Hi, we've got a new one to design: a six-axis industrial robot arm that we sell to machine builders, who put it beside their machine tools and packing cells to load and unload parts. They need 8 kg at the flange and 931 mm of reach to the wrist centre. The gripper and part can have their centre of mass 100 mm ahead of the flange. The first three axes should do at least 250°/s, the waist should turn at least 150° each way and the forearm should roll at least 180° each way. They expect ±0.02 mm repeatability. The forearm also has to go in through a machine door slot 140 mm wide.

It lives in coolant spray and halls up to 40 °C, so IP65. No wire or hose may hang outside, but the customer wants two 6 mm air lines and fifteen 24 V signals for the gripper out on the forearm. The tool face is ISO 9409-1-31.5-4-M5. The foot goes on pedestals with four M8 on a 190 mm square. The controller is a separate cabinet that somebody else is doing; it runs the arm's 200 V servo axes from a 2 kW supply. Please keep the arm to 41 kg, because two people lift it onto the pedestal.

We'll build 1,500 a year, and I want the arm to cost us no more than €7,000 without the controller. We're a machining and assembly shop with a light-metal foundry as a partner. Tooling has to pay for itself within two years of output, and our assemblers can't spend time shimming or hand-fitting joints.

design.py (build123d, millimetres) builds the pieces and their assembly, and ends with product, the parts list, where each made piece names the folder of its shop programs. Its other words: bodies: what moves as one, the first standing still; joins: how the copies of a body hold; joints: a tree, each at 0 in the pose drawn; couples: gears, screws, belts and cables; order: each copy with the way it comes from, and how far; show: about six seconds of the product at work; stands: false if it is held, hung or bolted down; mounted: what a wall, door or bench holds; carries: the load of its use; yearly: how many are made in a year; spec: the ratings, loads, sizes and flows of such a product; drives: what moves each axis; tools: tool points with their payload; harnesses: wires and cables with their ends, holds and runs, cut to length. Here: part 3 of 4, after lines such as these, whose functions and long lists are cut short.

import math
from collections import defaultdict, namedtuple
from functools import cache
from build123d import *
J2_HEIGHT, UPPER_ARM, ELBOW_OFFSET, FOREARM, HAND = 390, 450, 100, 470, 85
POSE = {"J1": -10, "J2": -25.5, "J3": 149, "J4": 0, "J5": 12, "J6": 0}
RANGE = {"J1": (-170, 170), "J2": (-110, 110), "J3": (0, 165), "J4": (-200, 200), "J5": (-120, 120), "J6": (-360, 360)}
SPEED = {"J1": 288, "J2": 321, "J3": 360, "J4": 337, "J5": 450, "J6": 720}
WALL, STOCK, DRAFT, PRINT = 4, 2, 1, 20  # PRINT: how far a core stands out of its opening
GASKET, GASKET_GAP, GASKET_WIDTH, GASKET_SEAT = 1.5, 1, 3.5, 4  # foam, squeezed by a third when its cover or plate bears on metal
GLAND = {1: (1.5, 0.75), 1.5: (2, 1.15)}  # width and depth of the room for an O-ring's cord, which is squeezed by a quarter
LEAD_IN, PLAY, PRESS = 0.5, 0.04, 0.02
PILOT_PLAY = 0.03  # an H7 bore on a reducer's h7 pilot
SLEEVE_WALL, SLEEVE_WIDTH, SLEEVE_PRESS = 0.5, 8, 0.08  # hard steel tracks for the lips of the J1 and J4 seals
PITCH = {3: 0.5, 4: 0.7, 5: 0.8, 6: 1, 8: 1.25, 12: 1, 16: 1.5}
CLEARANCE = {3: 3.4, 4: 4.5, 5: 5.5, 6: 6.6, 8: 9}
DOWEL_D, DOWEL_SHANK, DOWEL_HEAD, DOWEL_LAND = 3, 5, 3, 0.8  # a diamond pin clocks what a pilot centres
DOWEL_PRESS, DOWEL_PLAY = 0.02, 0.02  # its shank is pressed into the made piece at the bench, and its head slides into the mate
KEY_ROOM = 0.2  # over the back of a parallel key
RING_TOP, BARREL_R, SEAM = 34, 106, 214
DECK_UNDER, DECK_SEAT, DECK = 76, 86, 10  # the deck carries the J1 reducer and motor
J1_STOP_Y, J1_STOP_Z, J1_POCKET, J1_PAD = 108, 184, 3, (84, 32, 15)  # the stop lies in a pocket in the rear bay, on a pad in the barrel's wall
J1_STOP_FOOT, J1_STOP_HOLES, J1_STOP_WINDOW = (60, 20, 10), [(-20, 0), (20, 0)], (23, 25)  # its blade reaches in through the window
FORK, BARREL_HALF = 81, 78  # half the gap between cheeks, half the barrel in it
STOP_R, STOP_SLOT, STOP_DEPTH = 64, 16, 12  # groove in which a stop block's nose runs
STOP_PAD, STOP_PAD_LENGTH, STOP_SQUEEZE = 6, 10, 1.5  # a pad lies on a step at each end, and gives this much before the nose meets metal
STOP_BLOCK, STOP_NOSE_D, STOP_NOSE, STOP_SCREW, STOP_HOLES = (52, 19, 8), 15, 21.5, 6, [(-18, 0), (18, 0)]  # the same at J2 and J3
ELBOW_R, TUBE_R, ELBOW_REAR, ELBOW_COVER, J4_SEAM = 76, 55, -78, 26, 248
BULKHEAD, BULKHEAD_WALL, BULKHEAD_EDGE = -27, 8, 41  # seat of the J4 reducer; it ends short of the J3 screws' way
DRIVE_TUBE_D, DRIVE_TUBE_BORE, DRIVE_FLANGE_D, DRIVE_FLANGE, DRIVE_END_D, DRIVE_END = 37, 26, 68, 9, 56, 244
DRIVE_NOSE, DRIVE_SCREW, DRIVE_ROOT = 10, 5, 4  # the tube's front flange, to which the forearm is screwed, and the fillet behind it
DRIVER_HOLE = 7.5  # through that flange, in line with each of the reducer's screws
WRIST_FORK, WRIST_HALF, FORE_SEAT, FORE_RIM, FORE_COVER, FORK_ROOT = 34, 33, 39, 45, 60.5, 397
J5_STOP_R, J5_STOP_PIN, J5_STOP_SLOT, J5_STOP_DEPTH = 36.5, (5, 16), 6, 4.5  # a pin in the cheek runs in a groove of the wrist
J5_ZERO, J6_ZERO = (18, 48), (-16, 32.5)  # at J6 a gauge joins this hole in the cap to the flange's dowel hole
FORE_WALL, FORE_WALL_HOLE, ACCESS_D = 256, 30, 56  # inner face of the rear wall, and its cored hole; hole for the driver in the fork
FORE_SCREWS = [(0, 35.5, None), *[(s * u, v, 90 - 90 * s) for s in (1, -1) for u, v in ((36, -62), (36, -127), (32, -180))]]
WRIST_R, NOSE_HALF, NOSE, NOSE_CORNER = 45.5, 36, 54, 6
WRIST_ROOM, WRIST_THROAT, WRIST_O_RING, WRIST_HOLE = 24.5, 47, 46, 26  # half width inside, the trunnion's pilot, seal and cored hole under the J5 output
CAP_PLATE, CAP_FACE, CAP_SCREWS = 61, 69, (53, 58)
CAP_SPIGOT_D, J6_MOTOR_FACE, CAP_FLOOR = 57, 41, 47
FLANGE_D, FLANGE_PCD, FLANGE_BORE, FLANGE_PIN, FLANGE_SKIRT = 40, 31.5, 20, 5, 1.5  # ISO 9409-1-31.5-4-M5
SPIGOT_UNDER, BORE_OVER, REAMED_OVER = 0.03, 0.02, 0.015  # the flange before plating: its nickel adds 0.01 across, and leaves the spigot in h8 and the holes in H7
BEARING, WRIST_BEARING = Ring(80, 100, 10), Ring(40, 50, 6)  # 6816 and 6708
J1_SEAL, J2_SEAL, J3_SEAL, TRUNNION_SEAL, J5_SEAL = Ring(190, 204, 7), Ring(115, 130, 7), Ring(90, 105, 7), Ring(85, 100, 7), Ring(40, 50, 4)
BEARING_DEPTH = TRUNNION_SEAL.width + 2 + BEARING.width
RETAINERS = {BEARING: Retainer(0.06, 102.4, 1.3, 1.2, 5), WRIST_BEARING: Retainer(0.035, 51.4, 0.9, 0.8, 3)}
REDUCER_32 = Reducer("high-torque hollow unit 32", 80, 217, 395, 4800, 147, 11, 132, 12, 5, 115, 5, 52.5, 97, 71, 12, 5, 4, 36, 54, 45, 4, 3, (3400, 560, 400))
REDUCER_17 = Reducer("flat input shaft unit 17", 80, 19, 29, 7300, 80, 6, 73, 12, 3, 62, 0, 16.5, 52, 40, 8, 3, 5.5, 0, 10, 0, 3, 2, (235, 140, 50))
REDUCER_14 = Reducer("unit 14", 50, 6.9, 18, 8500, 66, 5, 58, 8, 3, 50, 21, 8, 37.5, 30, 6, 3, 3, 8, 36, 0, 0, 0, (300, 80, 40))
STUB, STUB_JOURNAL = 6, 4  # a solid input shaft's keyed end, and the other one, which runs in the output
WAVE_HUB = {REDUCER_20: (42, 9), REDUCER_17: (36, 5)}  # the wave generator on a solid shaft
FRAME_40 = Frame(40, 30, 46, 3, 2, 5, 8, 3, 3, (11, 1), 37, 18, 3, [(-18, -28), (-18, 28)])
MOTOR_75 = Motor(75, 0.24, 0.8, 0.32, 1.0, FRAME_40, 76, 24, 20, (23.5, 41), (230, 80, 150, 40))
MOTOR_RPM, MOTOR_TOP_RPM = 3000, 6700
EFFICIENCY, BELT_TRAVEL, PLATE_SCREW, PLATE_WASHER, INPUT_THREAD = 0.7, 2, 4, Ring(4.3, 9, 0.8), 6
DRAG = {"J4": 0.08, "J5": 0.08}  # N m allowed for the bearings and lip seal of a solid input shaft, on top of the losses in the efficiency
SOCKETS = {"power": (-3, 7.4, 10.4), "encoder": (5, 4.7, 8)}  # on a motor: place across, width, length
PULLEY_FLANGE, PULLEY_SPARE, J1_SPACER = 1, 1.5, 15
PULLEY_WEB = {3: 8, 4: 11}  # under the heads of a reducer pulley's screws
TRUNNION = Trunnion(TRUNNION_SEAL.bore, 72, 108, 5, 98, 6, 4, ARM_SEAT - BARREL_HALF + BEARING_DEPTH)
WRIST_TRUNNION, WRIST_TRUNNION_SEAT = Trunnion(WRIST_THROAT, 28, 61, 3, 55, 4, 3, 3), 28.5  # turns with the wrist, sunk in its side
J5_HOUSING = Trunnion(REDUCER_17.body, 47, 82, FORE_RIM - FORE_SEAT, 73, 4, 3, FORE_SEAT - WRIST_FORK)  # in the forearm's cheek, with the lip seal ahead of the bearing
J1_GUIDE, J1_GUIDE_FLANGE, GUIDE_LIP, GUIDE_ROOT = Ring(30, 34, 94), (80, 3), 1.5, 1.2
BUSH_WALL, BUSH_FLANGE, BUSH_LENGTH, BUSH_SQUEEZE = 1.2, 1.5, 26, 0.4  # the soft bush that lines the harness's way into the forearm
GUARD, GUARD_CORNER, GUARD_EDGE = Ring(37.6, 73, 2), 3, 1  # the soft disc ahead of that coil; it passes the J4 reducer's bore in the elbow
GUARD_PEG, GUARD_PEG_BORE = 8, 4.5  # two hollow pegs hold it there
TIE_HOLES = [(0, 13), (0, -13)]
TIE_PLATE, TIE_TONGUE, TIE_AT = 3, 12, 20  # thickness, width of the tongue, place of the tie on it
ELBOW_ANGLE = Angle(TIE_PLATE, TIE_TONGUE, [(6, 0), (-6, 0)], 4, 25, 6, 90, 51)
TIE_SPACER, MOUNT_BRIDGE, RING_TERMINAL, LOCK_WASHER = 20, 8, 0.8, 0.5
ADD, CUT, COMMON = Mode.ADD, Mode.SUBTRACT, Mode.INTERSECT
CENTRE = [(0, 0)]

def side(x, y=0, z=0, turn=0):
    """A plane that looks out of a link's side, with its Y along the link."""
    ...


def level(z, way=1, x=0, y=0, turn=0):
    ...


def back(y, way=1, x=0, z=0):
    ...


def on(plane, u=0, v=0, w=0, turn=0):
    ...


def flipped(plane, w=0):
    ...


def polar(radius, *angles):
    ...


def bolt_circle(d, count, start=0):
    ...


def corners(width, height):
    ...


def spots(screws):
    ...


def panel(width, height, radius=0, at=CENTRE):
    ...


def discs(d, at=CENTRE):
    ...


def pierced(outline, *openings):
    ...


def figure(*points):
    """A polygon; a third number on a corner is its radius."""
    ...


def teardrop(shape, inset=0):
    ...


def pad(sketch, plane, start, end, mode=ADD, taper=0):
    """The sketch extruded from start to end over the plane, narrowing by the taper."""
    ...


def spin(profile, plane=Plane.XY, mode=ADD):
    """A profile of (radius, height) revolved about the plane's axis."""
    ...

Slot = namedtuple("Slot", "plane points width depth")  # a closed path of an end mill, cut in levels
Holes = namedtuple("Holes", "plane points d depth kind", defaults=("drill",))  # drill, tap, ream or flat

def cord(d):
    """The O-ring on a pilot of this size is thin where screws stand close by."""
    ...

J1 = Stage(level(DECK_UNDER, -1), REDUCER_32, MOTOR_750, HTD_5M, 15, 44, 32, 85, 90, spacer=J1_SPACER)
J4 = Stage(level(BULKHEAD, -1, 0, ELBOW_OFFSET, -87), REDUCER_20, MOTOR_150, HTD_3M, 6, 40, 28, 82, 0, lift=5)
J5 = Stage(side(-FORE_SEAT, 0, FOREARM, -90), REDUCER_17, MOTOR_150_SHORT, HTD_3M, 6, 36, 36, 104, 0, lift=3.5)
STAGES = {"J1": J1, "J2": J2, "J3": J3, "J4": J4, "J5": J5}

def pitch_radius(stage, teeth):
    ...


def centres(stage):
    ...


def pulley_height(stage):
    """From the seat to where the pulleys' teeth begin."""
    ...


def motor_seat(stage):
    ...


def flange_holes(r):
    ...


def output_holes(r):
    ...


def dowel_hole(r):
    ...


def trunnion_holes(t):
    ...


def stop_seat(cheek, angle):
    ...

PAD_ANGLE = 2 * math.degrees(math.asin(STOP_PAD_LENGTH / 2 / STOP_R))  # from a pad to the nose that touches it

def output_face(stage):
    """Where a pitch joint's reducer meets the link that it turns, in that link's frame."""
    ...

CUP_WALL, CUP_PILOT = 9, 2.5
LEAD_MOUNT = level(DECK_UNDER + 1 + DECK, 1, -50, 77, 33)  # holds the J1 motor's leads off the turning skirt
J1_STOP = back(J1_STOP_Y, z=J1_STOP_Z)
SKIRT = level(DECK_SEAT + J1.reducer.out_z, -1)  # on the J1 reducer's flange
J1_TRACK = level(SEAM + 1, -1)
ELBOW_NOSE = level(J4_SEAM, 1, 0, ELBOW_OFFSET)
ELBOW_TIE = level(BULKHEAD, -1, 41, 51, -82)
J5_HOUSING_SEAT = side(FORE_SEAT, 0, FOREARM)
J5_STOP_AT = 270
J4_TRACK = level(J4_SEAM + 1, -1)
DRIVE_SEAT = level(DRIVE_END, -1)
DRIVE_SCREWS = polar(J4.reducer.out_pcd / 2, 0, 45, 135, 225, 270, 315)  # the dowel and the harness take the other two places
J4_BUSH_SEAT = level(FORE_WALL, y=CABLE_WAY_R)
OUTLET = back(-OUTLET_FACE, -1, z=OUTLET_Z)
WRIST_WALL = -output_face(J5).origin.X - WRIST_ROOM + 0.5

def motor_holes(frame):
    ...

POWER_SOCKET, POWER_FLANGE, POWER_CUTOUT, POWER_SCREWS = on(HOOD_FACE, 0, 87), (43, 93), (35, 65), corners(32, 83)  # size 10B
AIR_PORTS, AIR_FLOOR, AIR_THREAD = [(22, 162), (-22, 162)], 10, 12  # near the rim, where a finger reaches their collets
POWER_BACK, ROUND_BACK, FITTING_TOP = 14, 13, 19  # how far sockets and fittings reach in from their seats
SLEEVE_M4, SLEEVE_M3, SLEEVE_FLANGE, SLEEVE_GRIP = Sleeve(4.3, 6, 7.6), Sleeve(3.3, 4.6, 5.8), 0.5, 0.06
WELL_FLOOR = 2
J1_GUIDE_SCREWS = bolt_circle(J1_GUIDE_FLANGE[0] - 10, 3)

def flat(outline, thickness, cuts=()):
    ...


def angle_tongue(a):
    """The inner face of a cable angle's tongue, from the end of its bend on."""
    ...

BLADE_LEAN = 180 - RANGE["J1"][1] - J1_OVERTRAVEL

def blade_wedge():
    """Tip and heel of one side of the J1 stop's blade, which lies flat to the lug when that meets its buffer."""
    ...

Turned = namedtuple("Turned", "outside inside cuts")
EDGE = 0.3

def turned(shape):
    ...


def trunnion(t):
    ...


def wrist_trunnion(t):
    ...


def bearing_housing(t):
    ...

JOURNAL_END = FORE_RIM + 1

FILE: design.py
DRIVE_START = BULKHEAD - J4.reducer.flange + J4.reducer.out_z
FLANGE_BACK = CAP_FACE + REDUCER_14.out_z
LARGE_TRUNNION, SMALL_TRUNNION, BEARING_HOUSING = trunnion(TRUNNION), wrist_trunnion(WRIST_TRUNNION), bearing_housing(J5_HOUSING)
PULLEY_SPACER = Turned(
    [(J1.reducer.in_d + 5, -PULLEY_FLANGE, 4), (J1.reducer.in_d - PLAY, 4, J1_SPACER)],
    [(J1.reducer.in_d, -PULLEY_FLANGE, 0), (J1.reducer.bore, 0, J1_SPACER)],
    [Holes(level(J1_SPACER), bolt_circle(J1.reducer.in_pcd, 6), CLEARANCE[J1.reducer.in_screw], J1_SPACER + 0.5)],
)
NOTCH_CORNERS, NOTCH_CUTTER = output_holes(J4.reducer)[1:3], 8  # the harness's notch in the drive tube's nose takes in two of the driver's holes
NOTCH = [NOTCH_CORNERS[0], *((u, DRIVE_END_D / 2 + 1) for u, _ in NOTCH_CORNERS), NOTCH_CORNERS[1], (0, (DRIVE_TUBE_D + NOTCH_CUTTER) / 2 + 0.3)]
DRIVE_TUBE = Turned(
    [(DRIVE_FLANGE_D, DRIVE_START - CUP_PILOT, DRIVE_START + DRIVE_FLANGE), (DRIVE_TUBE_D, DRIVE_START + DRIVE_FLANGE, DRIVE_END - DRIVE_NOSE, DRIVE_ROOT), (DRIVE_END_D - PLAY, DRIVE_END - DRIVE_NOSE, DRIVE_END)],
    [(J4.reducer.out_d + PILOT_PLAY, DRIVE_START - CUP_PILOT, DRIVE_START), (DRIVE_TUBE_BORE, DRIVE_START, DRIVE_END)],
    [
        Holes(level(DRIVE_START, -1), output_holes(J4.reducer), CLEARANCE[J4.reducer.out_screw], DRIVE_FLANGE + 0.5),
        Holes(level(DRIVE_START, -1), dowel_hole(J4.reducer), DOWEL_D, DOWEL_SHANK, "ream"),
        Holes(level(DRIVE_END), DRIVE_SCREWS, DRIVE_SCREW, DRIVE_NOSE + 2, "tap"),
        Holes(level(DRIVE_END), [at for at in output_holes(J4.reducer) if at not in NOTCH_CORNERS], DRIVER_HOLE, DRIVE_NOSE + DRIVE_ROOT),  # the reducer's screws and their driver pass here
        Slot(level(DRIVE_END), NOTCH, NOTCH_CUTTER, DRIVE_NOSE + DRIVE_ROOT),
        Holes(flipped(DRIVE_SEAT), dowel_hole(J4.reducer), DOWEL_D, DOWEL_SHANK, "ream"),
    ],
)
TOOL_FLANGE = Turned(
    [(FLANGE_D - SPIGOT_UNDER, FLANGE_BACK - FLANGE_SKIRT, HAND)],
    [(REDUCER_14.out_d + PLAY, FLANGE_BACK - FLANGE_SKIRT, FLANGE_BACK), (FLANGE_BORE + BORE_OVER, FLANGE_BACK, HAND)],
    [
        Holes(level(HAND), output_holes(REDUCER_14), CLEARANCE[3], HAND - FLANGE_BACK + 0.5),
        Holes(level(HAND), output_holes(REDUCER_14), 6, 3.5, "flat"),
        Holes(level(HAND), bolt_circle(FLANGE_PCD, 4, 45), 5, HAND - FLANGE_BACK + 2, "tap"),
        Holes(level(HAND), [(FLANGE_PCD / 2, 0)], FLANGE_PIN + REAMED_OVER, 5.5, "ream"),
        Holes(level(HAND), dowel_hole(REDUCER_14), DOWEL_D, HAND - FLANGE_BACK + 1, "ream"),
    ],
)


def make_trunnion():
    return turned(LARGE_TRUNNION)


def make_wrist_trunnion():
    return turned(SMALL_TRUNNION)


def make_j5_bearing_housing():
    return turned(BEARING_HOUSING)


def make_pulley_spacer():
    return turned(PULLEY_SPACER)


def make_drive_tube():
    return turned(DRIVE_TUBE)


def make_tool_flange():
    return turned(TOOL_FLANGE)


# ---- Bought pieces
def thread(d, start, end, male=False):
    return {"male": male, "d": d, "pitch": PITCH[d], "from": list(start), "to": list(end)}


def threads(d, points, start, end):
    return [thread(d, (*at, start), (*at, end)) for at in points]


def tap(listed):
    for t in listed:
        pad(discs(t["d"], [tuple(t["from"][:2])]), Plane.XY, t["from"][2], t["to"][2], CUT)


def hexagon(across):
    with BuildSketch() as outline:
        RegularPolygon(across / 2, 6, major_radius=False)
    return outline.sketch


HEADS = {  # diameter, height, key
    "ISO4762": {3: (5.5, 3, 2.5), 4: (7, 4, 3), 5: (8.5, 5, 4), 6: (10, 6, 5), 8: (13, 8, 6)},
    "ISO7380": {3: (5.7, 1.65, 2), 4: (7.6, 2.2, 2.5), 5: (9.5, 2.75, 3), 6: (10.5, 3.3, 4)},
}


def make_screw(standard, d, length):
    across, height, key = HEADS[standard][d]
    head = [(across / 2, 0.9 * height), (0.45 * across, height)] if standard == "ISO4762" else [(across / 2, 0.15 * height), (0.45 * across, 0.45 * height), (0.32 * across, 0.85 * height), (0.22 * across, height)]
    with BuildPart() as screw:
        spin([(0, -length), (0.38 * d, -length), (d / 2, 0.12 * d - length), (d / 2, 0), (across / 2, 0), *head, (0, height)])
        pad(hexagon(key), Plane.XY, 0.45 * height, height, CUT)
    return screw.part


FITTING_THREAD, PLUG_THREAD = 4, 3.5


def make_port_plug():
    with BuildPart() as plug:
        spin([(0, -PLUG_THREAD), (2.5, -PLUG_THREAD), (2.5, 0), (4, 0), (4, 2.5, 0.5), (0, 2.5)])
        pad(hexagon(2.5), Plane.XY, 0.5, 2.5, CUT)
    return plug.part


def make_access_plug():
    """Its neck is squeezed in the hole, and its lip catches behind the wall."""
    r, neck = ACCESS_D / 2, WALL + 1
    with BuildPart() as plug:
        spin([(0, 0), (r - 3, 0), (r - 3, -neck - 1.5), (r - 0.5, -neck - 1.5), (r + 1, -neck), (r + 0.4, -neck), (r + 0.4, 0), (r + 2.5, 0), (r + 2.5, 1.5, 1), (0, 1.5)])
    return plug.part


def make_tie_mount():
    with BuildPart() as mount:
        pad(pierced(panel(22, 14, 2), discs(CLEARANCE[4])), Plane.XY, 0, 2)
        pad(panel(6, 14, at=[(MOUNT_BRIDGE, 0)]), Plane.XY, 2, 6)
        pad(panel(4, 14, at=[(MOUNT_BRIDGE, 0)]), Plane.XY, 2, 4, CUT)
    return mount.part


def make_spacer():
    return flat(pierced(discs(8), discs(4.3)), TIE_SPACER)


def make_lock_washer():
    return flat(pierced(discs(8), discs(4.3)), LOCK_WASHER)


def make_washer():
    return flat(pierced(discs(PLATE_WASHER.od), discs(PLATE_WASHER.bore)), PLATE_WASHER.width)


def make_cover_sleeve(s):
    """The screw's head bears on z = 0. Drawn without its knurl."""
    foot = -WELL_FLOOR - GASKET_GAP
    with BuildPart() as sleeve:
        spin([(s.bore / 2, foot), (s.od / 2 - 0.1, foot), (s.od / 2, foot + EDGE), (s.od / 2, -SLEEVE_FLANGE), (s.flange_d / 2, -SLEEVE_FLANGE), (s.flange_d / 2, 0), (s.bore / 2, 0)])
    return sleeve.part


def make_retaining_ring(ring):
    """One turn of flat wire; its gap closes as it passes the bore."""
    r = RETAINERS[ring]
    return flat(pierced(discs(r.groove_d), discs(r.groove_d - 2 * r.wall), panel(2 * r.wall, r.groove_d, at=[(0, r.groove_d / 2)])), r.thick)


def make_dowel(d, length):
    with BuildPart() as pin:
        pad(discs(d), Plane.XY, 0, length)
        chamfer(pin.edges().filter_by(GeomType.CIRCLE), d / 10)
    return pin.part


def make_diamond_pin():
    """The head stands on z = 0. It bears on two lands, and is relieved along X, which points away from the pilot's axis."""
    shank, head, slope = (DOWEL_D + DOWEL_PRESS) / 2, (DOWEL_D - DOWEL_PLAY) / 2, math.tan(math.radians(30))
    waist = DOWEL_LAND / 2 + slope * math.sqrt(head**2 - DOWEL_LAND**2 / 4)
    with BuildPart() as pin:
        spin([(0, 0), (head, 0), (head, DOWEL_HEAD - 2 * LEAD_IN), (head - LEAD_IN, DOWEL_HEAD), (0, DOWEL_HEAD)])
        pad(figure((waist, 0), (0, waist / slope), (-waist, 0), (0, -waist / slope)), Plane.XY, 0, DOWEL_HEAD, COMMON)
        spin([(0, -DOWEL_SHANK), (shank - EDGE, -DOWEL_SHANK), (shank, LEAD_IN - DOWEL_SHANK), (shank, 0), (0, 0)])
    return pin.part


def make_wear_sleeve(seal):
    r = seal.bore / 2
    with BuildPart() as sleeve:
        spin([(r - SLEEVE_WALL, 0), (r, 0), (r, SLEEVE_WIDTH - 1), (r - EDGE, SLEEVE_WIDTH), (r - SLEEVE_WALL, SLEEVE_WIDTH)])
    return sleeve.part


def make_shaft_washer(frame):
    return flat(pierced(discs(frame.washer[0]), discs(frame.end_screw + 0.3)), frame.washer[1])


def make_seal(ring):
    """The air side lies on z = 0."""
    r, out, w = ring.bore / 2, ring.od / 2, ring.width
    with BuildPart() as seal:
        spin([(r + 1, 0), (out, 0), (out, w - 0.6), (out - 0.4, w), (out - 1.6, w), (out - 1.6, 1.6), (r + 2.2, 1.6), (r + 2.2, w - 1.5), (r + 0.8, w - 1.5), (r, w - 2.4), (r, w - 2.8)])
    return seal.part


def make_o_ring(d):
    with BuildPart() as ring:
        Torus((d + cord(d)) / 2, cord(d) / 2)
    return ring.part


def make_bearing_ring(ring, outer):
    """The outer ring is drawn with the balls and both seals."""
    r, out, w = ring.bore / 2, ring.od / 2, ring.width
    land = 0.3 * (out - r)
    with BuildPart() as race:
        if outer:
            spin([(r + land + 0.05, 0.5), (out - land, 0.5), (out - land, 0), (out, 0, EDGE), (out, w, EDGE), (out - land, w), (out - land, w - 0.5), (r + land + 0.05, w - 0.5)])
        else:
            spin([(r, 0, EDGE), (r + land, 0), (r + land, w), (r, w, EDGE)])
    return race.part


def output_foot(r):
    return r.out_z - 3 * r.out_screw


def housing_threads(r):
    points, depth = {REDUCER_32: (J1_GUIDE_SCREWS, 7), REDUCER_17: ([(-FORE_SCREWS[0][1], 0)], r.flange)}.get(r, ([], 0))
    return threads(3, points, -r.depth, depth - r.depth)


def output_threads(r):
    return threads(r.out_screw, output_holes(r), r.out_z, r.out_z - 1.5 * r.out_screw)


def input_ends(r):
    return -r.depth - r.proud, r.out_z - 1 if r.bore else output_foot(r) + STUB_JOURNAL


def input_threads(r):
    face = input_ends(r)[0]
    if r.bore:
        return threads(r.in_screw, bolt_circle(r.in_pcd, 6), face, face + INPUT_THREAD)
    return threads(r.in_screw, CENTRE, face - STUB, face - STUB + 2.5 * r.in_screw)


def make_reducer_housing(r):
    with BuildPart() as case:
        pad(discs(r.body), Plane.XY, -r.depth, r.out_z - r.step)
        pad(discs(r.od), Plane.XY, 0, r.flange)
        chamfer([case.edges().sort_by(Axis.Z)[k] for k in (0, -1)], LEAD_IN)
        pad(discs(CLEARANCE[r.screw], flange_holes(r)), Plane.XY, 0, r.flange, CUT)
        pad(discs(r.out_d + 0.2), Plane.XY, output_foot(r) - 0.1, r.out_z, CUT)  # the output turns in here, on its rollers
        pad(discs(r.in_d + 0.2), Plane.XY, -r.depth, r.out_z, CUT)
        if r in WAVE_HUB:
            d, width = WAVE_HUB[r]
            pad(discs(d + 0.2), level(output_foot(r)), -width - 1.1, 0, CUT)
        tap(housing_threads(r))
    return case.part


def make_reducer_output(r):
    with BuildPart() as disc:
        pad(discs(r.out_d), Plane.XY, output_foot(r), r.out_z)
        chamfer(disc.edges().filter_by(GeomType.CIRCLE), LEAD_IN)
        if r is REDUCER_14:
            pad(pierced(discs(r.in_d), discs(r.in_d - 1)), Plane.XY, 1 - r.depth, output_foot(r))  # flexspline
        else:
            pad(discs(r.in_d + 0.2), Plane.XY, output_foot(r), input_ends(r)[1] + 1, CUT)
        pad(discs(DOWEL_D, dowel_hole(r)), Plane.XY, r.out_z - DOWEL_HEAD - 1, r.out_z, CUT)
        tap(output_threads(r))
    return disc.part


def make_reducer_input(r):
    with BuildPart() as shaft:
        pad(pierced(discs(r.in_d), discs(r.bore)) if r.bore else discs(r.in_d), Plane.XY, *input_ends(r))
        chamfer(shaft.edges().filter_by(GeomType.CIRCLE), EDGE)
        if not r.bore:
            d, width = WAVE_HUB[r]
            pad(discs(d), level(output_foot(r) - 1), -width, 0)
            pad(keyed(FRAME_40), level(input_ends(r)[0]), -STUB, 0)
        tap(input_threads(r))
    return shaft.part


def keyed(frame, room=0):
    """A shaft with its parallel key to DIN 6885. A hub's keyway has the key's width, JS9 on h9: the flanks bear, and only the back has room."""
    with BuildSketch() as section:
        Circle(frame.shaft / 2)
        add(panel(frame.key + 2 * room, frame.key, at=[(frame.shaft / 2 - 0.1 * frame.key, 0)]))
    return section.sketch


def make_wave_generator():
    """On the J6 motor's shaft, in the motor's frame."""
    with BuildPart() as hub:
        pad(discs(2 * FRAME_40.shaft), Plane.XY, FRAME_40.plate + 1, MOTOR_75.shaft + 0.5)
        pad(discs(REDUCER_14.in_d - 1.2), Plane.XY, 9, 15)
        pad(keyed(FRAME_40, KEY_ROOM), Plane.XY, 0, MOTOR_75.shaft + 1, CUT)
    return hub.part


def motor_section(frame):
    """The square of the frame, with room for the screws at its corners."""
    with BuildSketch() as section:
        RectangleRounded(frame.size, frame.size, frame.size / 8)
        with PolarLocations(frame.pcd / 2 + 5, 4, 45):
            SlotCenterToCenter(10, 2 * frame.screw + 0.5, mode=CUT)
    return section.sketch


def stator_end(motor):
    return motor.frame.cap + motor.brake - motor.length


def make_motor_stator(motor):
    f = motor.frame
    with BuildPart() as stator:
        pad(motor_section(f), Plane.XY, stator_end(motor), -f.flange)
        pad(pierced(panel(f.size, f.size, f.size / 8), discs(CLEARANCE[f.screw], motor_holes(f))), Plane.XY, -f.flange, 0)
        pad(discs(f.pilot), Plane.XY, 0, 2.5)
        pad(discs(f.size / 2 + 1), Plane.XY, stator_end(motor), -f.flange, CUT)
        pad(discs(f.shaft + 3.1), Plane.XY, -f.flange, 3, CUT)
    return stator.part


def make_motor_rotor(motor):
    f = motor.frame
    with BuildPart() as rotor:
        pad(discs(f.shaft + 3), Plane.XY, f.cap - 3 - motor.length, f.plate + 1)
        pad(discs(f.size / 2), Plane.XY, stator_end(motor) + 0.2, -f.flange - 0.2)  # magnets
        pad(keyed(f), Plane.XY, f.plate + 1, motor.shaft)
        tap(rotor_threads(motor))
    return rotor.part


def rotor_threads(motor):
    return threads(motor.frame.end_screw, CENTRE, motor.shaft, motor.shaft - 2.5 * motor.frame.end_screw)


def make_motor_brake(motor):
    with BuildPart() as brake:
        pad(pierced(motor_section(motor.frame), discs(motor.frame.shaft + 3.1)), Plane.XY, stator_end(motor) - motor.brake, stator_end(motor))
    return brake.part


def socket_face(motor):
    return side(motor.socket[0], 0, -motor.socket[1])


def make_motor_encoder(motor):
    """The encoder's cap, with the block that holds the power and encoder sockets."""
    f, top = motor.frame, motor.frame.cap - motor.length
    with BuildPart() as cap:
        pad(discs(f.cap_d), Plane.XY, -motor.length, top)
        fillet(cap.edges().sort_by(Axis.Z)[0], 2)
        pad(panel(motor.socket[0], 22, 1, [(motor.socket[0] / 2, 0)]), Plane.XY, 5 - motor.length, max(top, 7 - motor.socket[1]))
        pad(panel(f.size, f.size), Plane.XY, top, 0, CUT)
        pad(discs(f.cap_d - 8), Plane.XY, 3 - motor.length, top, CUT)
        for across, width, length in SOCKETS.values():
            pad(panel(width, length, at=[(across, 0)]), socket_face(motor), -3, 0, CUT)
    return cap.part


def pulley_teeth(stage, teeth, start):
    """The toothed rim, with a groove where each of the belt's teeth lies."""
    t, radius = stage.tooth, pitch_radius(stage, teeth) - stage.tooth.land
    flanks = [(-t.root / 2 - 0.15, 0), (-t.tip / 2 - 0.1, t.depth + 0.1), (t.tip / 2 + 0.1, t.depth + 0.1), (t.root / 2 + 0.15, 0)]
    return figure(*(polar(radius - depth, math.degrees(start + 2 * math.pi * k / teeth + u / radius))[0] for k in range(teeth) for u, depth in flanks))


def belt_run(stage):
    """Slant and length of a straight run."""
    slant = math.asin(pitch_radius(stage, stage.driven - stage.driving) / centres(stage))
    return slant, centres(stage) * math.cos(slant)


def make_reducer_pulley(stage):
    r, web = stage.reducer, PULLEY_WEB[stage.reducer.in_screw]
    face = stage.width + PULLEY_SPARE
    with BuildPart() as pulley:
        pad(pulley_teeth(stage, stage.driven, math.pi / 2 - belt_run(stage)[0]), Plane.XY, 0, face)
        pad(pierced(discs(2 * pitch_radius(stage, stage.driven) + 4), discs(r.in_d)), Plane.XY, -PULLEY_FLANGE, 0)
        if r.bore:
            pad(discs(r.bore), Plane.XY, 0, face, CUT)
            pad(discs(r.in_d + 1), Plane.XY, web, face, CUT)
            pad(discs(CLEARANCE[r.in_screw], bolt_circle(r.in_pcd, 6)), Plane.XY, 0, face, CUT)
        else:
            pad(keyed(FRAME_40, KEY_ROOM), Plane.XY, -PULLEY_FLANGE, face, CUT)
            pad(discs(FRAME_40.washer[0] + 1), Plane.XY, STUB + 0.5, face, CUT)
    return pulley.part


def make_motor_pulley(stage):
    """In its motor's frame."""
    f, start, (slant, run) = stage.motor.frame, pulley_height(stage) - stage.lift, belt_run(stage)
    end, radius = start + stage.width + PULLEY_SPARE, pitch_radius(stage, stage.driving)
    with BuildPart() as pulley:
        pad(pulley_teeth(stage, stage.driving, math.pi / 2 - slant - run / radius), Plane.XY, start, end)
        pad(discs(2 * radius + 4), Plane.XY, end, end + PULLEY_FLANGE)
        pad(discs(2 * f.shaft), Plane.XY, f.plate + 1, start)
        pad(keyed(f, KEY_ROOM), Plane.XY, 0, end + PULLEY_FLANGE, CUT)
        pad(discs(f.washer[0] + 1), Plane.XY, stage.motor.shaft + 0.5, end + 2 * PULLEY_FLANGE, CUT)
    return pulley.part


def make_belt(stage):
    t, far, (slant, run) = stage.tooth, centres(stage), belt_run(stage)
    r1, r2 = pitch_radius(stage, stage.driven), pitch_radius(stage, stage.driving)
    wrap, sin, cos = r2 * (math.pi - 2 * slant), math.sin(slant), math.cos(slant)

    def point(s, h):
        """s along the loop from the top of the reducer's pulley, h outside the pitch line."""
        if s <= run:
            return (r1 + h) * sin + s * cos, (r1 + h) * cos - s * sin
        if s <= run + wrap:
            return far + (r2 + h) * math.sin(slant + (s - run) / r2), (r2 + h) * math.cos(slant + (s - run) / r2)
        if (s := s - run - wrap) <= run:
            return far + (r2 + h) * sin - s * cos, -(r2 + h) * cos - s * sin
        return (r1 + h) * math.sin(slant - (s - run) / r1), -(r1 + h) * math.cos(slant - (s - run) / r1)

    flanks = [(-t.root / 2, 0), (-t.tip / 2, t.depth), (t.tip / 2, t.depth), (t.root / 2, 0)]
    inside = Wire.make_polygon([point(k * t.pitch + u, -t.land - depth) for k in range(stage.belt) for u, depth in flanks])
    outside = teardrop((r1, 0, r2, -far), -t.back).wire().rotate(Axis.Z, 90)
    return Solid.extrude(Face(outside, [inside]), (0, 0, stage.width))


def make_power_socket():
    with BuildPart() as socket:
        pad(pierced(panel(*POWER_FLANGE, 4), discs(CLEARANCE[4], POWER_SCREWS)), Plane.XY, 0, 4)
        pad(panel(POWER_FLANGE[0] - 2, POWER_CUTOUT[1] + 7, 4), Plane.XY, 4, 14)
        pad(panel(*POWER_CUTOUT, 3), Plane.XY, 8, 14, CUT)
        pad(panel(*POWER_CUTOUT, 3), Plane.XY, -POWER_BACK, 0)
        pad(discs(2, [power_pin(n) for n in range(1, 43)]), Plane.XY, 2, 8, CUT)
    return socket.part


def make_socket_gasket():
    return flat(pierced(panel(*POWER_FLANGE, 4), panel(POWER_CUTOUT[0] + 1, POWER_CUTOUT[1] + 1, 3), discs(CLEARANCE[4], POWER_SCREWS)), 1.2 * GASKET_GAP)


def power_pin(number):
    row, column = divmod(number - 1, 6)
    return 5 * (column - 2.5), 7 * (3 - row)


def round_pins(poles):
    return bolt_circle(6.6, 10) + bolt_circle(3, poles - 10)


def make_round_socket(poles):
    with BuildPart() as socket:
        pad(hexagon(19), Plane.XY, 0, 2.5)
        pad(discs(16), Plane.XY, -8, 0)
        pad(discs(13), Plane.XY, -ROUND_BACK, -8)
        pad(pierced(discs(12), discs(9)), Plane.XY, -5, 2.5, CUT)
        pad(discs(0.8, round_pins(poles)), Plane.XY, -2, 2.5, CUT)
    return socket.part


def make_air_fitting():
    with BuildPart() as fitting:
        pad(hexagon(12), Plane.XY, 0, 4)
        spin([(0, -FITTING_THREAD), (2.5, -FITTING_THREAD), (2.5, 4), (5.9, 4), (5.9, 16.5), (4.5, 16.5), (4.5, 18), (5.7, 18), (5.7, FITTING_TOP), (0, FITTING_TOP)])
        spin([(0, -FITTING_THREAD), (1.25, -FITTING_THREAD), (1.25, 2), (3.05, 2), (3.05, FITTING_TOP), (0, FITTING_TOP)], mode=CUT)
    return fitting.part


def make_air_elbow():
    """A bulkhead union: the inner hose is pushed into its threaded barrel, so the air never touches the casting."""
    r = AIR_THREAD / 2
    with BuildPart() as fitting:
        pad(hexagon(14), Plane.XY, 0, 4)
        spin([(0, -FITTING_TOP), (r - 0.8, -FITTING_TOP), (r - 0.8, -AIR_FLOOR), (r, -AIR_FLOOR), (r, 4), (4.4, 4), (4.4, 11), (0, 11)])
        spin([(0, -6), (5.8, -6, 2), (5.8, 17), (4.5, 17), (4.5, 19), (5.7, 19), (5.7, 20), (0, 20)], back(0, z=11))
        pad(discs(4), Plane.XY, -FITTING_TOP, 11, CUT)
        pad(discs(6.1), Plane.XY, -FITTING_TOP, -2, CUT)
        pad(discs(6.1), back(0, z=11), -2.5, 20, CUT)
    return fitting.part


LINK = {"base": Location()}
LINK["shoulder"] = Rot(0, 0, POSE["J1"])
LINK["upper arm"] = LINK["shoulder"] * Pos(0, 0, J2_HEIGHT) * Rot(POSE["J2"], 0, 0)
LINK["elbow"] = LINK["upper arm"] * Pos(0, 0, UPPER_ARM) * Rot(POSE["J3"], 0, 0)
LINK["forearm"] = LINK["elbow"] * Pos(0, ELBOW_OFFSET, 0) * Rot(0, 0, POSE["J4"])
LINK["wrist"] = LINK["forearm"] * Pos(0, 0, FOREARM) * Rot(POSE["J5"], 0, 0)
LINK["flange"] = LINK["wrist"] * Rot(0, 0, POSE["J6"])
CHAIN = dict(zip(POSE, zip(LINK, list(LINK)[1:])))


def seen(link, plane=Plane.XY):
    return Plane(LINK[link] * plane.location)


def point(link, *at):
    return list(seen(link).from_local_coords(at))


def way(link, *along):
    return list((seen(link).from_local_coords(along) - seen(link).origin).normalized())


# ---- The list of pieces
WHITE, DARK = "#eef0f2", "#26292d"
PIECES = {}


def made(material, finish, *names):
    PIECES.update({name: {"folder": name.lower().replace(" ", "_"), "material": material, "finish": finish} for name in names})


def bought(name, sold_as, material, finish, grams, **more):
    PIECES[name] = {"bought": sold_as, "material": material, "finish": finish, "grams": grams, **{key: value for key, value in more.items() if value}}
    return name


# The foundry heat treats the links to the temper that their casting step orders, before they are machined
made("aluminium A356", f"{WHITE} paint", "Base", "Shoulder", "Upper arm", "Elbow", "Forearm", "Wrist")
made("aluminium A356", f"{DARK} paint", "Connector box")
made("aluminium A380", f"{WHITE} paint", "Shoulder cover")  # stiff enough to close its gasket with four screws near its middle
made("aluminium 6061-T6", f"{WHITE} paint", "Wrist cap")
made("aluminium 6061-T6", "anodised aluminium", "Trunnion", "Wrist trunnion", "J5 bearing housing", "Drive tube", "Pulley spacer")
made("aluminium 6061-T6", "black anodised aluminium", "Outlet plate")
made("steel C45", "nickel", "Tool flange")
made("acetal (POM)", "white plastic", "J1 guide tube", "Wrist cable drum")
made("TPU", "black rubber", "J4 guide bush", "J4 coil guard")
made("PC-ABS", f"{WHITE} plastic", "Arm cover", "Elbow cover", "Forearm cover")
made("mild steel S235", "zinc steel", "Motor plate 80", "Motor plate 40")
made("aluminium 6061-T6", "aluminium", "Motor plate 60")
made("mild steel S235", f"{DARK} paint", "Rear plate")
made("structural steel S355", "zinc steel", "Cable plate", "Cable angle")
made("steel DC01", "zinc steel", "Bottom plate")
made("alloy steel 42CrMo4", "zinc steel", "Stop block", "J1 stop")  # from quenched and tempered bar
made("foam", "light grey rubber", "Shoulder gasket", "Arm gasket", "Elbow gasket", "Forearm gasket")  # self-adhesive, stuck to their covers
made("foam", "black rubber", "Bottom gasket", "Rear gasket", "Box gasket", "Outlet gasket")
made("rubber NBR", "black rubber", "Stop pad", "J1 buffer")
made("FR4", "green plastic", "Junction board")

# ---- Placing: every copy with its body, its joins and its step of the assembly
PLACES, BODIES, JOINS, ORDER = defaultdict(list), defaultdict(list), [], []
JOINTS, COUPLES, DRIVES, EARTH, MOTORS, TIES = [], [], [], {}, {}, {}
CAP, BUTTON, SEALING = "ISO4762", "ISO7380", "sealing"


def copy(name, body, plane):
    PLACES[name].append(plane.location)
    BODIES[body].append(f"{name}-{len(PLACES[name])}")
    return BODIES[body][-1]


def put(steps, copies, toward=None, travel=40):
    steps.append({"put": list(copies), **({"from": list(toward), "travel": travel} if toward else {})})


def fit(steps, name, body, plane, toward=None, travel=40):
    put(steps, [placed := copy(name, body, plane)], toward or plane.z_dir, travel)
    return placed


def fit_group(steps, name, inner, toward, travel):
    ORDER.append({"group": name, "steps": inner})
    put(steps, [f"@{name}"], toward, travel)


# Sealing screws come with a locking patch, and earth screws have lock washers.
# The other threads are set with an anaerobic compound that locks them and seals the holes tapped through a wall; it is no piece
def screws(steps, body, plane, points, d, length, standard=CAP, travel=40):
    name = {CAP: "Screw", BUTTON: "Button screw", SEALING: "Sealing screw"}[standard] + f" M{d}x{length}"
    PIECES[name] = {"bought": f"{standard} M{d}x{length}"}
    if standard == SEALING:  # for holes that lie inside a gasket; drawn without the ring in the head's groove
        bought(name, f"socket cap sealing screw M{d} x {length}, with a captive O-ring under its head and a nylon locking patch on its thread", "stainless steel 304", "bright steel", round(d**2 * (length + 2 * d) / 190, 1), threads=[thread(d, (0, 0, 0), (0, 0, -length), True)])
    put(steps, placed := [copy(name, body, on(plane, *at)) for at in points], plane.z_dir, travel + length)
    return placed


def stock_length(least):
    return next(n for n in (6, 8, 10, 12, 14, 16, 20, 25, 30, 35, 40, 45) if n >= least)


def fit_seal(link, housing, mouth, ring, steps):
    name = bought(f"Lip seal {ring.bore}", f"rotary shaft seal {ring.bore} x {ring.od} x {ring.width}, slim, greased lip without a spring, NBR", "rubber NBR", "black rubber", round(ring.od / 3))
    JOINS.append([fit(steps, name, link, flipped(mouth), mouth.z_dir), housing, "press"])


def fit_wear_sleeve(steps, link, casting, track, seal):
    sold_as = f"shaft wear sleeve {seal.bore - 2 * SLEEVE_WALL:g} x {seal.bore} x {SLEEVE_WIDTH}, hardened stainless steel, 50 HRC, plunge ground to Ra 0.4"
    name = bought(f"Wear sleeve {seal.bore}", sold_as, "stainless steel 420", "ground steel", round(seal.bore * SLEEVE_WALL * SLEEVE_WIDTH / 41))
    JOINS.append([fit(steps, name, link, seen(link, track), travel=100), casting, "press"])


def fit_o_ring(steps, link, seat, d):
    PIECES[f"O-ring {d}"] = {"bought": f"ORING {d}x{cord(d)}"}
    fit(steps, f"O-ring {d}", link, seat.offset(-GLAND[cord(d)][1] / 2))


def fit_bearing(links, housing, mouth, ring, depth, steps):
    """Shrinks a bearing into the first link by its outer ring and locks it there; the second link's journal slides into the inner one."""
    sold_as, grams = f"thin section ball bearing {ring.bore} x {ring.od} x {ring.width}, sealed, C4 clearance", round((ring.od**2 - ring.bore**2) * ring.width / 480)
    rings = [copy(bought(f"Bearing {ring.bore} {part} ring", sold_as, "bearing steel", "ground steel", grams), link, mouth.offset(-depth)) for part, link in zip(("outer", "inner"), links)]
    put(steps, rings, mouth.z_dir)
    JOINS.append([rings[0], housing, "press"])
    r = RETAINERS[ring]
    name = bought(f"Retaining ring {ring.od}", f"internal spiral retaining ring of one turn (circlip without lugs) for a {ring.od} bore, {r.wall} x {r.thick}", "spring steel", "blackened steel", round(ring.od * r.wall * r.thick / 42), flexible=True)
    JOINS.append([fit(steps, name, links[0], mouth.offset(ring.width - depth)), housing, "snap"])
    return rings[1]


def place_reducer(r, plane, output, bodies, shaft_plane=None):
    """Housing, output and input shaft, each on its body."""
    name, sold_as = f"Reducer {r.kind.split()[-1]}", f"strain wave reducer, {r.kind} with crossed roller bearing, {r.ratio} to 1, {r.mean} N m mean, {r.peak} N m peak, {r.rpm} rpm"
    parts = [("housing", "dark grey steel", housing_threads(r), plane), ("output", "bright steel", output_threads(r), output.offset(-r.out_z))]
    parts.append(("wave generator", "bright steel", [], shaft_plane) if r is REDUCER_14 else ("input shaft", "bright steel", input_threads(r), shaft_plane or plane))
    return [copy(bought(f"{name} {part}", sold_as, "alloy steel", finish, grams, threads=tapped), body, at) for (part, finish, tapped, at), grams, body in zip(parts, r.grams, bodies)]


def fit_dowel(steps, body, seat, at, holder):
    """It is pressed into the bare piece, so that no bearing takes the force. The seat's origin lies on the pilot's axis."""
    sold_as = f"locating dowel pin, hardened and ground, shank {DOWEL_D} s6 x {DOWEL_SHANK}, diamond head {DOWEL_D - DOWEL_PLAY} x {DOWEL_HEAD}"
    name = bought("Dowel", sold_as, "tool steel", "ground steel", 0.4)
    JOINS.append([fit(steps, name, body, on(seen(body, seat), *at, turn=math.degrees(math.atan2(at[1], at[0])))), holder, "press"])


def place_motor(joint, motor, plane):
    link, sold_as = CHAIN[joint][0], f"AC servo motor {motor.watts} W, 200 V, {motor.rated} N m at {MOTOR_RPM} rpm, {MOTOR_TOP_RPM} at most, frame {motor.frame.size}, with lip seal, 24 V brake of {motor.holds} N m and batteryless absolute encoder"
    parts = (("stator", "aluminium", "black paint"), ("rotor", "steel", "bright steel"), ("brake", "steel", "grey steel"), ("encoder", "PBT", "black plastic"))
    name = f"Motor {motor.watts} W{motor.build}"
    copies = [
        copy(bought(f"{name} {part}", sold_as, material, finish, grams, threads=rotor_threads(motor) * (part == "rotor")), f"{joint} rotor" if part == "rotor" else link, plane)
        for (part, material, finish), grams in zip(parts, motor.grams)
    ]
    MOTORS[joint] = (motor, copies[3], Plane(plane.location * socket_face(motor).location))
    return copies


def lock_hub(steps, body, f, tip):
    """The washer and screw at the tip of a keyed shaft."""
    end = tip.offset(0.5)
    fit(steps, bought(f"Shaft washer {f.washer[0]}", f"large washer {f.end_screw + 0.3} x {f.washer[0]} x {f.washer[1]}", "steel", "zinc steel", round(f.washer[0] ** 2 * f.washer[1] / 180, 1)), body, end)
    screws(steps, body, end.offset(f.washer[1]), CENTRE, f.end_screw, stock_length(2.2 * f.end_screw), BUTTON)


def declare(joint, axis, motor, r, belt_ratio, motor_copies, unit, input_joint, sense=1):
    """The joint, its drive and its reducer's couple. sense is 1 where the rigid ring turns, which takes one turn more, and -1 where the flexspline does."""
    fixed, moving = CHAIN[joint]
    gives = lambda torque: (torque * belt_ratio - DRAG.get(joint, 0)) * r.ratio * EFFICIENCY
    JOINTS.append({"name": joint, "type": "hinge", "on": fixed, "moves": moving, "at": point(moving, 0, 0, {"J1": SEAM, "J4": J4_SEAM, "J6": FLANGE_BACK}.get(joint, 0)), "axis": axis, "range": [end - POSE[joint] for end in RANGE[joint]]})
    COUPLES.append({"follows": input_joint, "drive": joint, "ratio": sense * r.ratio + (sense > 0), "between": unit, "unit": True})
    DRIVES.append({"joint": joint, "by": motor_copies[:2], "rated": round(min(gives(motor.rated), r.mean), 1), "peak": round(min(gives(motor.peak), r.peak)), "speed": SPEED[joint], "brake": True})


def spindle(joint, name, plane, axis):
    JOINTS.append({"name": f"{joint} {name}", "type": "hinge", "on": CHAIN[joint][0], "moves": f"{joint} {name}", "at": list(plane.origin), "axis": axis})

def fit_stage(joint, axis, unit, sense=1):
    """Motor on its plate, pulleys and belt. unit: the reducer's input shaft and the part of it that turns with the joint."""
    stage, link = STAGES[joint], CHAIN[joint][0]
    r, f, t, reach = stage.reducer, stage.motor.frame, stage.tooth, 90
    seat, mount = seen(link, stage.seat), seen(link, motor_seat(stage))
    shaft, teeth, face = on(mount, turn=stage.clock), seat.offset(pulley_height(stage)), stage.width + PULLEY_SPARE
    put(bench := [], motor := place_motor(joint, stage.motor, shaft))
    fit(bench, f"Motor plate {f.size}", link, mount)
    screws(bench, link, flipped(shaft, -f.flange), [(u, -v) for u, v in motor_holes(f)], f.screw, stock_length(f.flange + f.plate - 1), travel=stage.motor.length)
    fit_group(ORDER, f"{joint} motor", bench, seat.z_dir, stage.motor.length + reach)
    PIECES["Washer"] = {"bought": f"ISO7089 M{PLATE_SCREW}"}
    put(ORDER, [copy("Washer", link, on(mount, *at, f.plate)) for at in f.slots], seat.z_dir, reach)
    screws(ORDER, link, mount.offset(grip := f.plate + PLATE_WASHER.width), f.slots, PLATE_SCREW, stock_length(grip + 1.5 * PLATE_SCREW), travel=reach)
    if stage.spacer:
        fit(ORDER, "Pulley spacer", f"{joint} input", teeth.offset(-stage.spacer), travel=reach)
    pulley = lambda end, count, bore: bought(f"{joint} {end} pulley", f"timing pulley HTD {t.pitch}M, {count} teeth, {stage.width} mm belt, bore {bore}", "aluminium", "anodised aluminium", round(0.0065 * face * pitch_radius(stage, count) ** 2))
    driven = fit(ORDER, pulley("reducer", stage.driven, f"{r.bore}, six bolt holes" if r.bore else f"{FRAME_40.shaft}, keyway"), f"{joint} input", teeth, travel=reach)
    if r.bore:
        screws(ORDER, f"{joint} input", teeth.offset(web := PULLEY_WEB[r.in_screw]), bolt_circle(r.in_pcd, 6), r.in_screw, stock_length(web + stage.spacer + r.in_screw), travel=reach)
    else:
        lock_hub(ORDER, f"{joint} input", FRAME_40, teeth.offset(STUB))
    belt = bought(f"{joint} belt", f"timing belt HTD {t.pitch}M, {stage.width} wide, endless, {stage.belt * t.pitch} long, {stage.belt} teeth", "rubber", "black rubber", round(stage.belt * t.pitch**2 * stage.width / 1300), flexible=True)
    belt = fit(ORDER, belt, link, teeth.offset(PULLEY_SPARE / 2), travel=reach)
    driving = fit(ORDER, pulley("motor", stage.driving, f"{f.shaft}, keyway, one flange, hub {2 * f.shaft}"), f"{joint} rotor", shaft, travel=reach)
    lock_hub(ORDER, f"{joint} rotor", f, shaft.offset(stage.motor.shaft))
    declare(joint, axis, stage.motor, r, stage.driven / stage.driving, motor, unit, f"{joint} input", sense)
    spindle(joint, "input", seat, axis)
    spindle(joint, "rotor", shaft, axis)
    COUPLES.append({"follows": f"{joint} rotor", "drive": f"{joint} input", "between": [driving, driven], "belt": belt})


def fit_pitch_reducer(joint, wall, head=CAP):
    """It comes from the far side, with its output turned to meet the link's dowel, and is screwed to the link from the near side."""
    (fixed, moving), stage = CHAIN[joint], STAGES[joint]
    r, seat, output = stage.reducer, seen(fixed, stage.seat), seen(moving, flipped(output_face(stage)))
    fit_o_ring(ORDER, fixed, seat, r.body)
    put(ORDER, unit := place_reducer(r, flipped(seat, r.flange), output, (fixed, moving, f"{joint} input")), seat.z_dir, 100)
    screws(ORDER, fixed, seat.offset(r.flange), flange_holes(r), r.screw, stock_length(r.flange + 1.3 * r.screw), head)
    screws(ORDER, moving, output.offset(wall), output_holes(r), r.out_screw, stock_length(wall + 1.1 * r.out_screw), travel=170)
    return [unit[2], unit[1]]


def screw_flange(steps, link, seat, t):
    screws(steps, link, seat.offset(t.flange), trunnion_holes(t), t.screw, stock_length(t.flange + 1.3 * t.screw), BUTTON)


def fit_pitch_joint(joint, name, toward, trunnion_seat, seal, step, stop_at):
    """J2 and J3: a link between the cheeks of the one before, with the reducer on the far side and the trunnion on the near one."""
    fixed, moving = CHAIN[joint]
    near, face = seen(fixed, trunnion_seat), seen(moving, side(BARREL_HALF))
    put(bench := [], [link := copy(name, moving, seen(moving))])
    fit_dowel(bench, moving, output_face(STAGES[joint]), *dowel_hole(STAGES[joint].reducer), link)
    fit_bearing((moving, fixed), link, face, BEARING, BEARING_DEPTH, bench)
    fit_seal(moving, link, face, TRUNNION_SEAL, bench)
    fit_seal(moving, link, seen(moving, side(-BARREL_HALF)), seal, bench)
    for end, s in ((step.start, 1), (step.end, -1)):
        JOINS.append([fit(bench, "Stop pad", moving, on(face, *polar(STOP_R, end)[0], -STOP_PAD, end + s * (90 + PAD_ANGLE / 2))), link, "glue"])
    fit_group(ORDER, moving, bench, toward, 250)
    unit = fit_pitch_reducer(joint, CUP_WALL)
    fit_o_ring(ORDER, fixed, near, TRUNNION.pilot)
    fit(ORDER, "Trunnion", fixed, near, travel=80)
    screw_flange(ORDER, fixed, near, TRUNNION)
    fit_o_ring(ORDER, fixed, stop := stop_seat(near, stop_at), STOP_NOSE_D)
    fit(ORDER, "Stop block", fixed, stop)
    screws(ORDER, fixed, stop.offset(STOP_BLOCK[2]), STOP_HOLES, STOP_SCREW, 16, BUTTON)
    fit_stage(joint, way(fixed, 1, 0, 0), unit)


def build_wrist():
    """J5: the trunnion goes through the cheek onto the wrist, and the housing with seal and bearing slides over it."""
    near, seat, (pin_d, pin_length) = seen("forearm", J5_HOUSING_SEAT), seen("wrist", side(WRIST_TRUNNION_SEAT)), J5_STOP_PIN
    put(bench := [], [wrist := copy("Wrist", "wrist", seen("wrist"))])
    fit_dowel(bench, "wrist", output_face(J5), *dowel_hole(J5.reducer), wrist)
    fit_dowel(bench, "wrist", level(NOSE), J6_ZERO, wrist)
    fit_o_ring(bench, "wrist", seen("wrist", output_face(J5)), WRIST_O_RING)
    fit_group(ORDER, "wrist", bench, seen("forearm").z_dir, 250)
    unit = fit_pitch_reducer("J5", WRIST_WALL, BUTTON)
    fit_o_ring(ORDER, "wrist", seat, WRIST_TRUNNION.pilot)
    fit(ORDER, "Wrist trunnion", "wrist", seat)
    screw_flange(ORDER, "wrist", seat, WRIST_TRUNNION)
    PIECES["Stop pin"] = {"bought": f"ISO2338 {pin_d}x{pin_length}"}
    JOINS.append([fit(ORDER, "Stop pin", "forearm", on(near, *polar(J5_STOP_R, J5_STOP_AT)[0], J5_HOUSING.flange - pin_length)), "Forearm-1", "press"])
    fit_o_ring(ORDER, "forearm", near, J5_HOUSING.pilot)
    put(bench := [], [housing := copy("J5 bearing housing", "forearm", near)])
    fit_bearing(("forearm", "wrist"), housing, near.offset(J5_HOUSING.flange), WRIST_BEARING, WRIST_BEARING.width, bench)
    fit_seal("forearm", housing, flipped(near, -J5_HOUSING.reach), J5_SEAL, bench)
    fit_group(ORDER, "J5 bearing", bench, near.z_dir, 40)
    screw_flange(ORDER, "forearm", near, J5_HOUSING)
    fit_stage("J5", way("forearm", 1, 0, 0), unit)


def fit_tie(name, link, plane, lift=0):
    seat = seen(link, plane)
    for at in TIE_HOLES * bool(lift):
        fit(ORDER, bought("Spacer", f"aluminium spacer 4.3 x 8 x {lift}", "aluminium", "aluminium", 2), link, on(seat, *at), travel=90)
    TIES[name] = (fit(ORDER, "Cable plate", link, seat.offset(lift), travel=80), seat.offset(lift))
    screws(ORDER, link, seat.offset(lift + TIE_PLATE), TIE_HOLES, 4, stock_length(lift + 8), BUTTON, 80)


def fit_cable_angle():
    """It passes a boss of the elbow's cover, and its tongue reaches forward under the bulkhead."""
    a = ELBOW_ANGLE
    top = seen("elbow", ELBOW_TIE).offset(a.sheet)
    TIES["elbow"] = (angle := copy("Cable angle", "elbow", flipped(top)), Plane(flipped(top).location * angle_tongue(a).location))
    ORDER.append({"put": [angle], "path": [list(Vector(point("elbow", *move)) - seen("elbow").origin) for move in ((0, 0, -20), (0, -4, 0), (0, 0, -110))]})
    screws(ORDER, "elbow", top, a.holes, a.screw, 10, BUTTON, 80)


def fit_tie_mount(link, seat, length, toward=None, travel=40):
    fit(ORDER, bought("Tie mount", "screw-on cable tie mount 22 x 14, PA66", "PA6", "white plastic", 1), link, seen(link, seat), toward, travel)
    screws(ORDER, link, seen(link, seat).offset(2), CENTRE, 4, length, BUTTON, travel)


def fit_earth(steps, name, seat, ring=RING_TERMINAL, length=8):
    fit(steps, bought("Lock washer", "serrated lock washer DIN 6798 A 4.3, for an earth screw", "spring steel", "zinc steel", 0.14), "base", seat.offset(ring))
    EARTH[name] = (screws(steps, "base", seat.offset(ring + LOCK_WASHER), CENTRE, 4, length, BUTTON)[0], seat)


def fit_cover(link, rim, name, cover):
    rim = seen(link, rim)
    put(bench := [], [shell := copy(f"{name} cover", link, rim.offset(GASKET_GAP))])
    heads = rim.offset(GASKET_GAP + WELL_FLOOR)
    if s := cover.sleeve:
        sleeve = bought(f"Cover sleeve M{cover.screw}", f"flanged compression limiter, knurled, {s.bore} x {s.od} x {GASKET_GAP + WELL_FLOOR}", "stainless steel 303", "bright steel", round(s.od**2 / 90, 1))
        put(bench, sleeves := [copy(sleeve, link, on(heads, *at)) for at in spots(cover.screws)], rim.z_dir)
        JOINS.extend([placed, shell, "press"] for placed in sleeves)
    JOINS.append([fit(bench, f"{name} gasket", link, rim, -rim.z_dir), shell, "glue"])
    fit_group(ORDER, shell.lower().replace("-", " "), bench, rim.z_dir, 40)
    screws(ORDER, link, heads, spots(cover.screws), cover.screw, 2 * cover.screw + 2, SEALING)


def fit_j1_stop():
    """It goes in through the rear window, with the shoulder in place."""
    put(bench := [], [stop := copy("J1 stop", "base", J1_STOP)])
    u, w = (sum(ends) / 2 for ends in zip(*blade_wedge()))
    for s in (1, -1):
        blade = level(J1_STOP_Z, 1, s * u, J1_STOP_Y + w, -s * BLADE_LEAN)
        JOINS.append([fit(bench, "J1 buffer", "base", Plane(blade.origin, blade.y_dir, s * blade.x_dir)), stop, "glue"])
    fit_group(ORDER, "J1 stop", bench, J1_STOP.z_dir, 80)
    screws(ORDER, "base", J1_STOP.offset(J1_STOP_FOOT[2]), J1_STOP_HOLES, 8, J1_STOP_FOOT[2] + J1_PAD[2])


def build_waist():
    """J1: the reducer stands on its hub, and its flange turns with the shoulder."""
    r, up = J1.reducer, Vector(0, 0, 1)
    put(ORDER, [base := copy("Base", "base", Plane.XY)])
    fit_dowel(ORDER, "base", flipped(J1.seat, DECK_UNDER - DECK_SEAT), *dowel_hole(r), base)
    fit_tie_mount("base", LEAD_MOUNT, 8, way("base", 1, -2, 6), SEAM)
    fit_seal("base", base, level(SEAM), J1_SEAL, ORDER)
    flange, hub = seen("shoulder", SKIRT), SKIRT.offset(r.out_z)
    put(bench := [], unit := place_reducer(r, flange, hub, ("shoulder", "base", "J1 input"), flipped(hub, -r.depth)))
    fit(bench, "J1 guide tube", "shoulder", lid := flipped(flange, -r.depth), travel=120)
    screws(bench, "shoulder", lid.offset(J1_GUIDE_FLANGE[1]), J1_GUIDE_SCREWS, 3, 8, BUTTON)
    fit_wear_sleeve(bench, "shoulder", fit(bench, "Shoulder", "shoulder", seen("shoulder")), J1_TRACK, J1_SEAL)
    screws(bench, "shoulder", flange.offset(r.flange), flange_holes(r), r.screw, 20)
    fit_group(ORDER, "shoulder", bench, up, 220)
    screws(ORDER, "base", J1.seat, output_holes(r), r.out_screw, 16, travel=90)
    fit_stage("J1", list(up), [unit[2], unit[0]], -1)
    fit_j1_stop()


def build_roll():
    """J4: the reducer turns the forearm through the drive tube."""
    r, seat, ahead = J4.reducer, seen("elbow", J4.seat), seen("elbow").z_dir
    inner_ring = fit_bearing(("elbow", "forearm"), "Elbow-1", seen("elbow", ELBOW_NOSE), BEARING, BEARING_DEPTH, ORDER)
    fit_seal("elbow", "Elbow-1", seen("elbow", ELBOW_NOSE), TRUNNION_SEAL, ORDER)
    output = seen("forearm", flipped(level(DRIVE_START, -1)))
    put(bench := [], [tube := copy("Drive tube", "forearm", seen("forearm"))])
    for end in (level(DRIVE_START, -1), flipped(DRIVE_SEAT)):
        fit_dowel(bench, "forearm", end, *dowel_hole(r), tube)
    put(bench, unit := place_reducer(r, flipped(seat, r.flange), output, ("elbow", "forearm", "J4 input")), seat.z_dir)
    screws(bench, "forearm", output.offset(DRIVE_FLANGE), output_holes(r), r.out_screw, 14, travel=DRIVE_END)
    guard = copy("J4 coil guard", "forearm", seen("forearm", level(DRIVE_END - DRIVE_NOSE)))
    bench.append({"put": [guard], "path": [list(-2 * GUARD_PEG * ahead), list(-GUARD.od * seen("forearm").y_dir)]})
    JOINS.append([guard, tube, "press"])  # its pegs are squeezed into two of the driver's holes, once the reducer's screws are tight
    fit_group(ORDER, "J4 reducer", bench, seat.z_dir, 360)
    screws(ORDER, "elbow", seat.offset(r.flange), flange_holes(r), r.screw, 16, travel=70)
    put(bench := [], [forearm := copy("Forearm", "forearm", seen("forearm"))])
    fit_wear_sleeve(bench, "forearm", forearm, J4_TRACK, TRUNNION_SEAL)
    fit_group(ORDER, "forearm", bench, ahead, 40)
    JOINS.append([inner_ring, forearm, "glue"])  # the load goes round this ring, so retaining compound sets it once the forearm is screwed home
    screws(ORDER, "forearm", seen("forearm", level(FORE_WALL)), DRIVE_SCREWS, DRIVE_SCREW, 20, travel=260)
    JOINS.append([fit(ORDER, "J4 guide bush", "forearm", seen("forearm", J4_BUSH_SEAT), travel=BUSH_LENGTH + 5), forearm, "press"])
    plug = bought("Access plug", f"blind grommet for a {ACCESS_D} mm hole in a wall of {WALL} to {WALL + 1} mm", "rubber NBR", "light grey rubber", 15)
    JOINS.append([fit(ORDER, plug, "forearm", seen("forearm", level(FORK_ROOT)), travel=130), "Forearm-1", "snap"])
    fit_stage("J4", list(ahead), [unit[2], unit[1]])


def build_hand():
    """J6: the motor's shaft carries the wave generator."""
    r, f, at = REDUCER_14, FRAME_40, lambda z: seen("wrist", level(z))
    shaft, ahead = at(J6_MOTOR_FACE), seen("wrist").z_dir
    unit = place_reducer(r, at(CAP_FACE), seen("flange", level(FLANGE_BACK)), ("wrist", "flange", "J6 rotor"), shaft)
    put(bench := [], motor := place_motor("J6", MOTOR_75, shaft))
    fit(bench, "Wrist cap", "wrist", seen("wrist"))
    screws(bench, "wrist", flipped(shaft, -f.flange), [(u, -v) for u, v in motor_holes(f)], f.screw, 10, travel=MOTOR_75.length)
    put(bench, unit[2:], ahead)
    lock_hub(bench, "J6 rotor", f, shaft.offset(MOTOR_75.shaft))
    fit_o_ring(ORDER, "wrist", at(NOSE), CAP_SPIGOT_D)
    fit_group(ORDER, "J6 motor", bench, ahead, 120)
    screws(ORDER, "wrist", at(CAP_PLATE - 2), corners(*CAP_SCREWS), 4, 12)
    fit_o_ring(ORDER, "wrist", at(CAP_FACE), r.body)
    put(ORDER, unit[:2], ahead)
    screws(ORDER, "wrist", at(CAP_FACE + r.flange), flange_holes(r), r.screw, 12)
    put(bench := [], [flange := copy("Tool flange", "flange", seen("flange"))])
    (u, v), = dowel_hole(r)
    fit_dowel(bench, "flange", flipped(level(FLANGE_BACK)), (u, -v), flange)
    fit_group(ORDER, "flange", bench, ahead, 40)
    screws(ORDER, "flange", seen("flange", level(HAND - 3.5)), output_holes(r), r.out_screw, 8)
    declare("J6", list(ahead), MOTOR_75, r, 1, motor, [unit[2], unit[1]], "J6 rotor", -1)
    spindle("J6", "rotor", shaft, list(ahead))


def fit_round_socket(steps, link, plane, poles):
    name = bought(f"Socket {poles} pole", f"circular panel socket, {poles} poles, M16 x 1.5 with its O-ring, IP67, 60 V, 1.5 A", "brass", "nickel", 18, threads=[thread(16, (0, 0, 0), (0, 0, -8), True)])
    return fit(steps, name, link, plane)


OUTLET_INSIDE, DRUM_SEAT = seen("forearm", OUTLET), seen("wrist", side(JOURNAL_END))
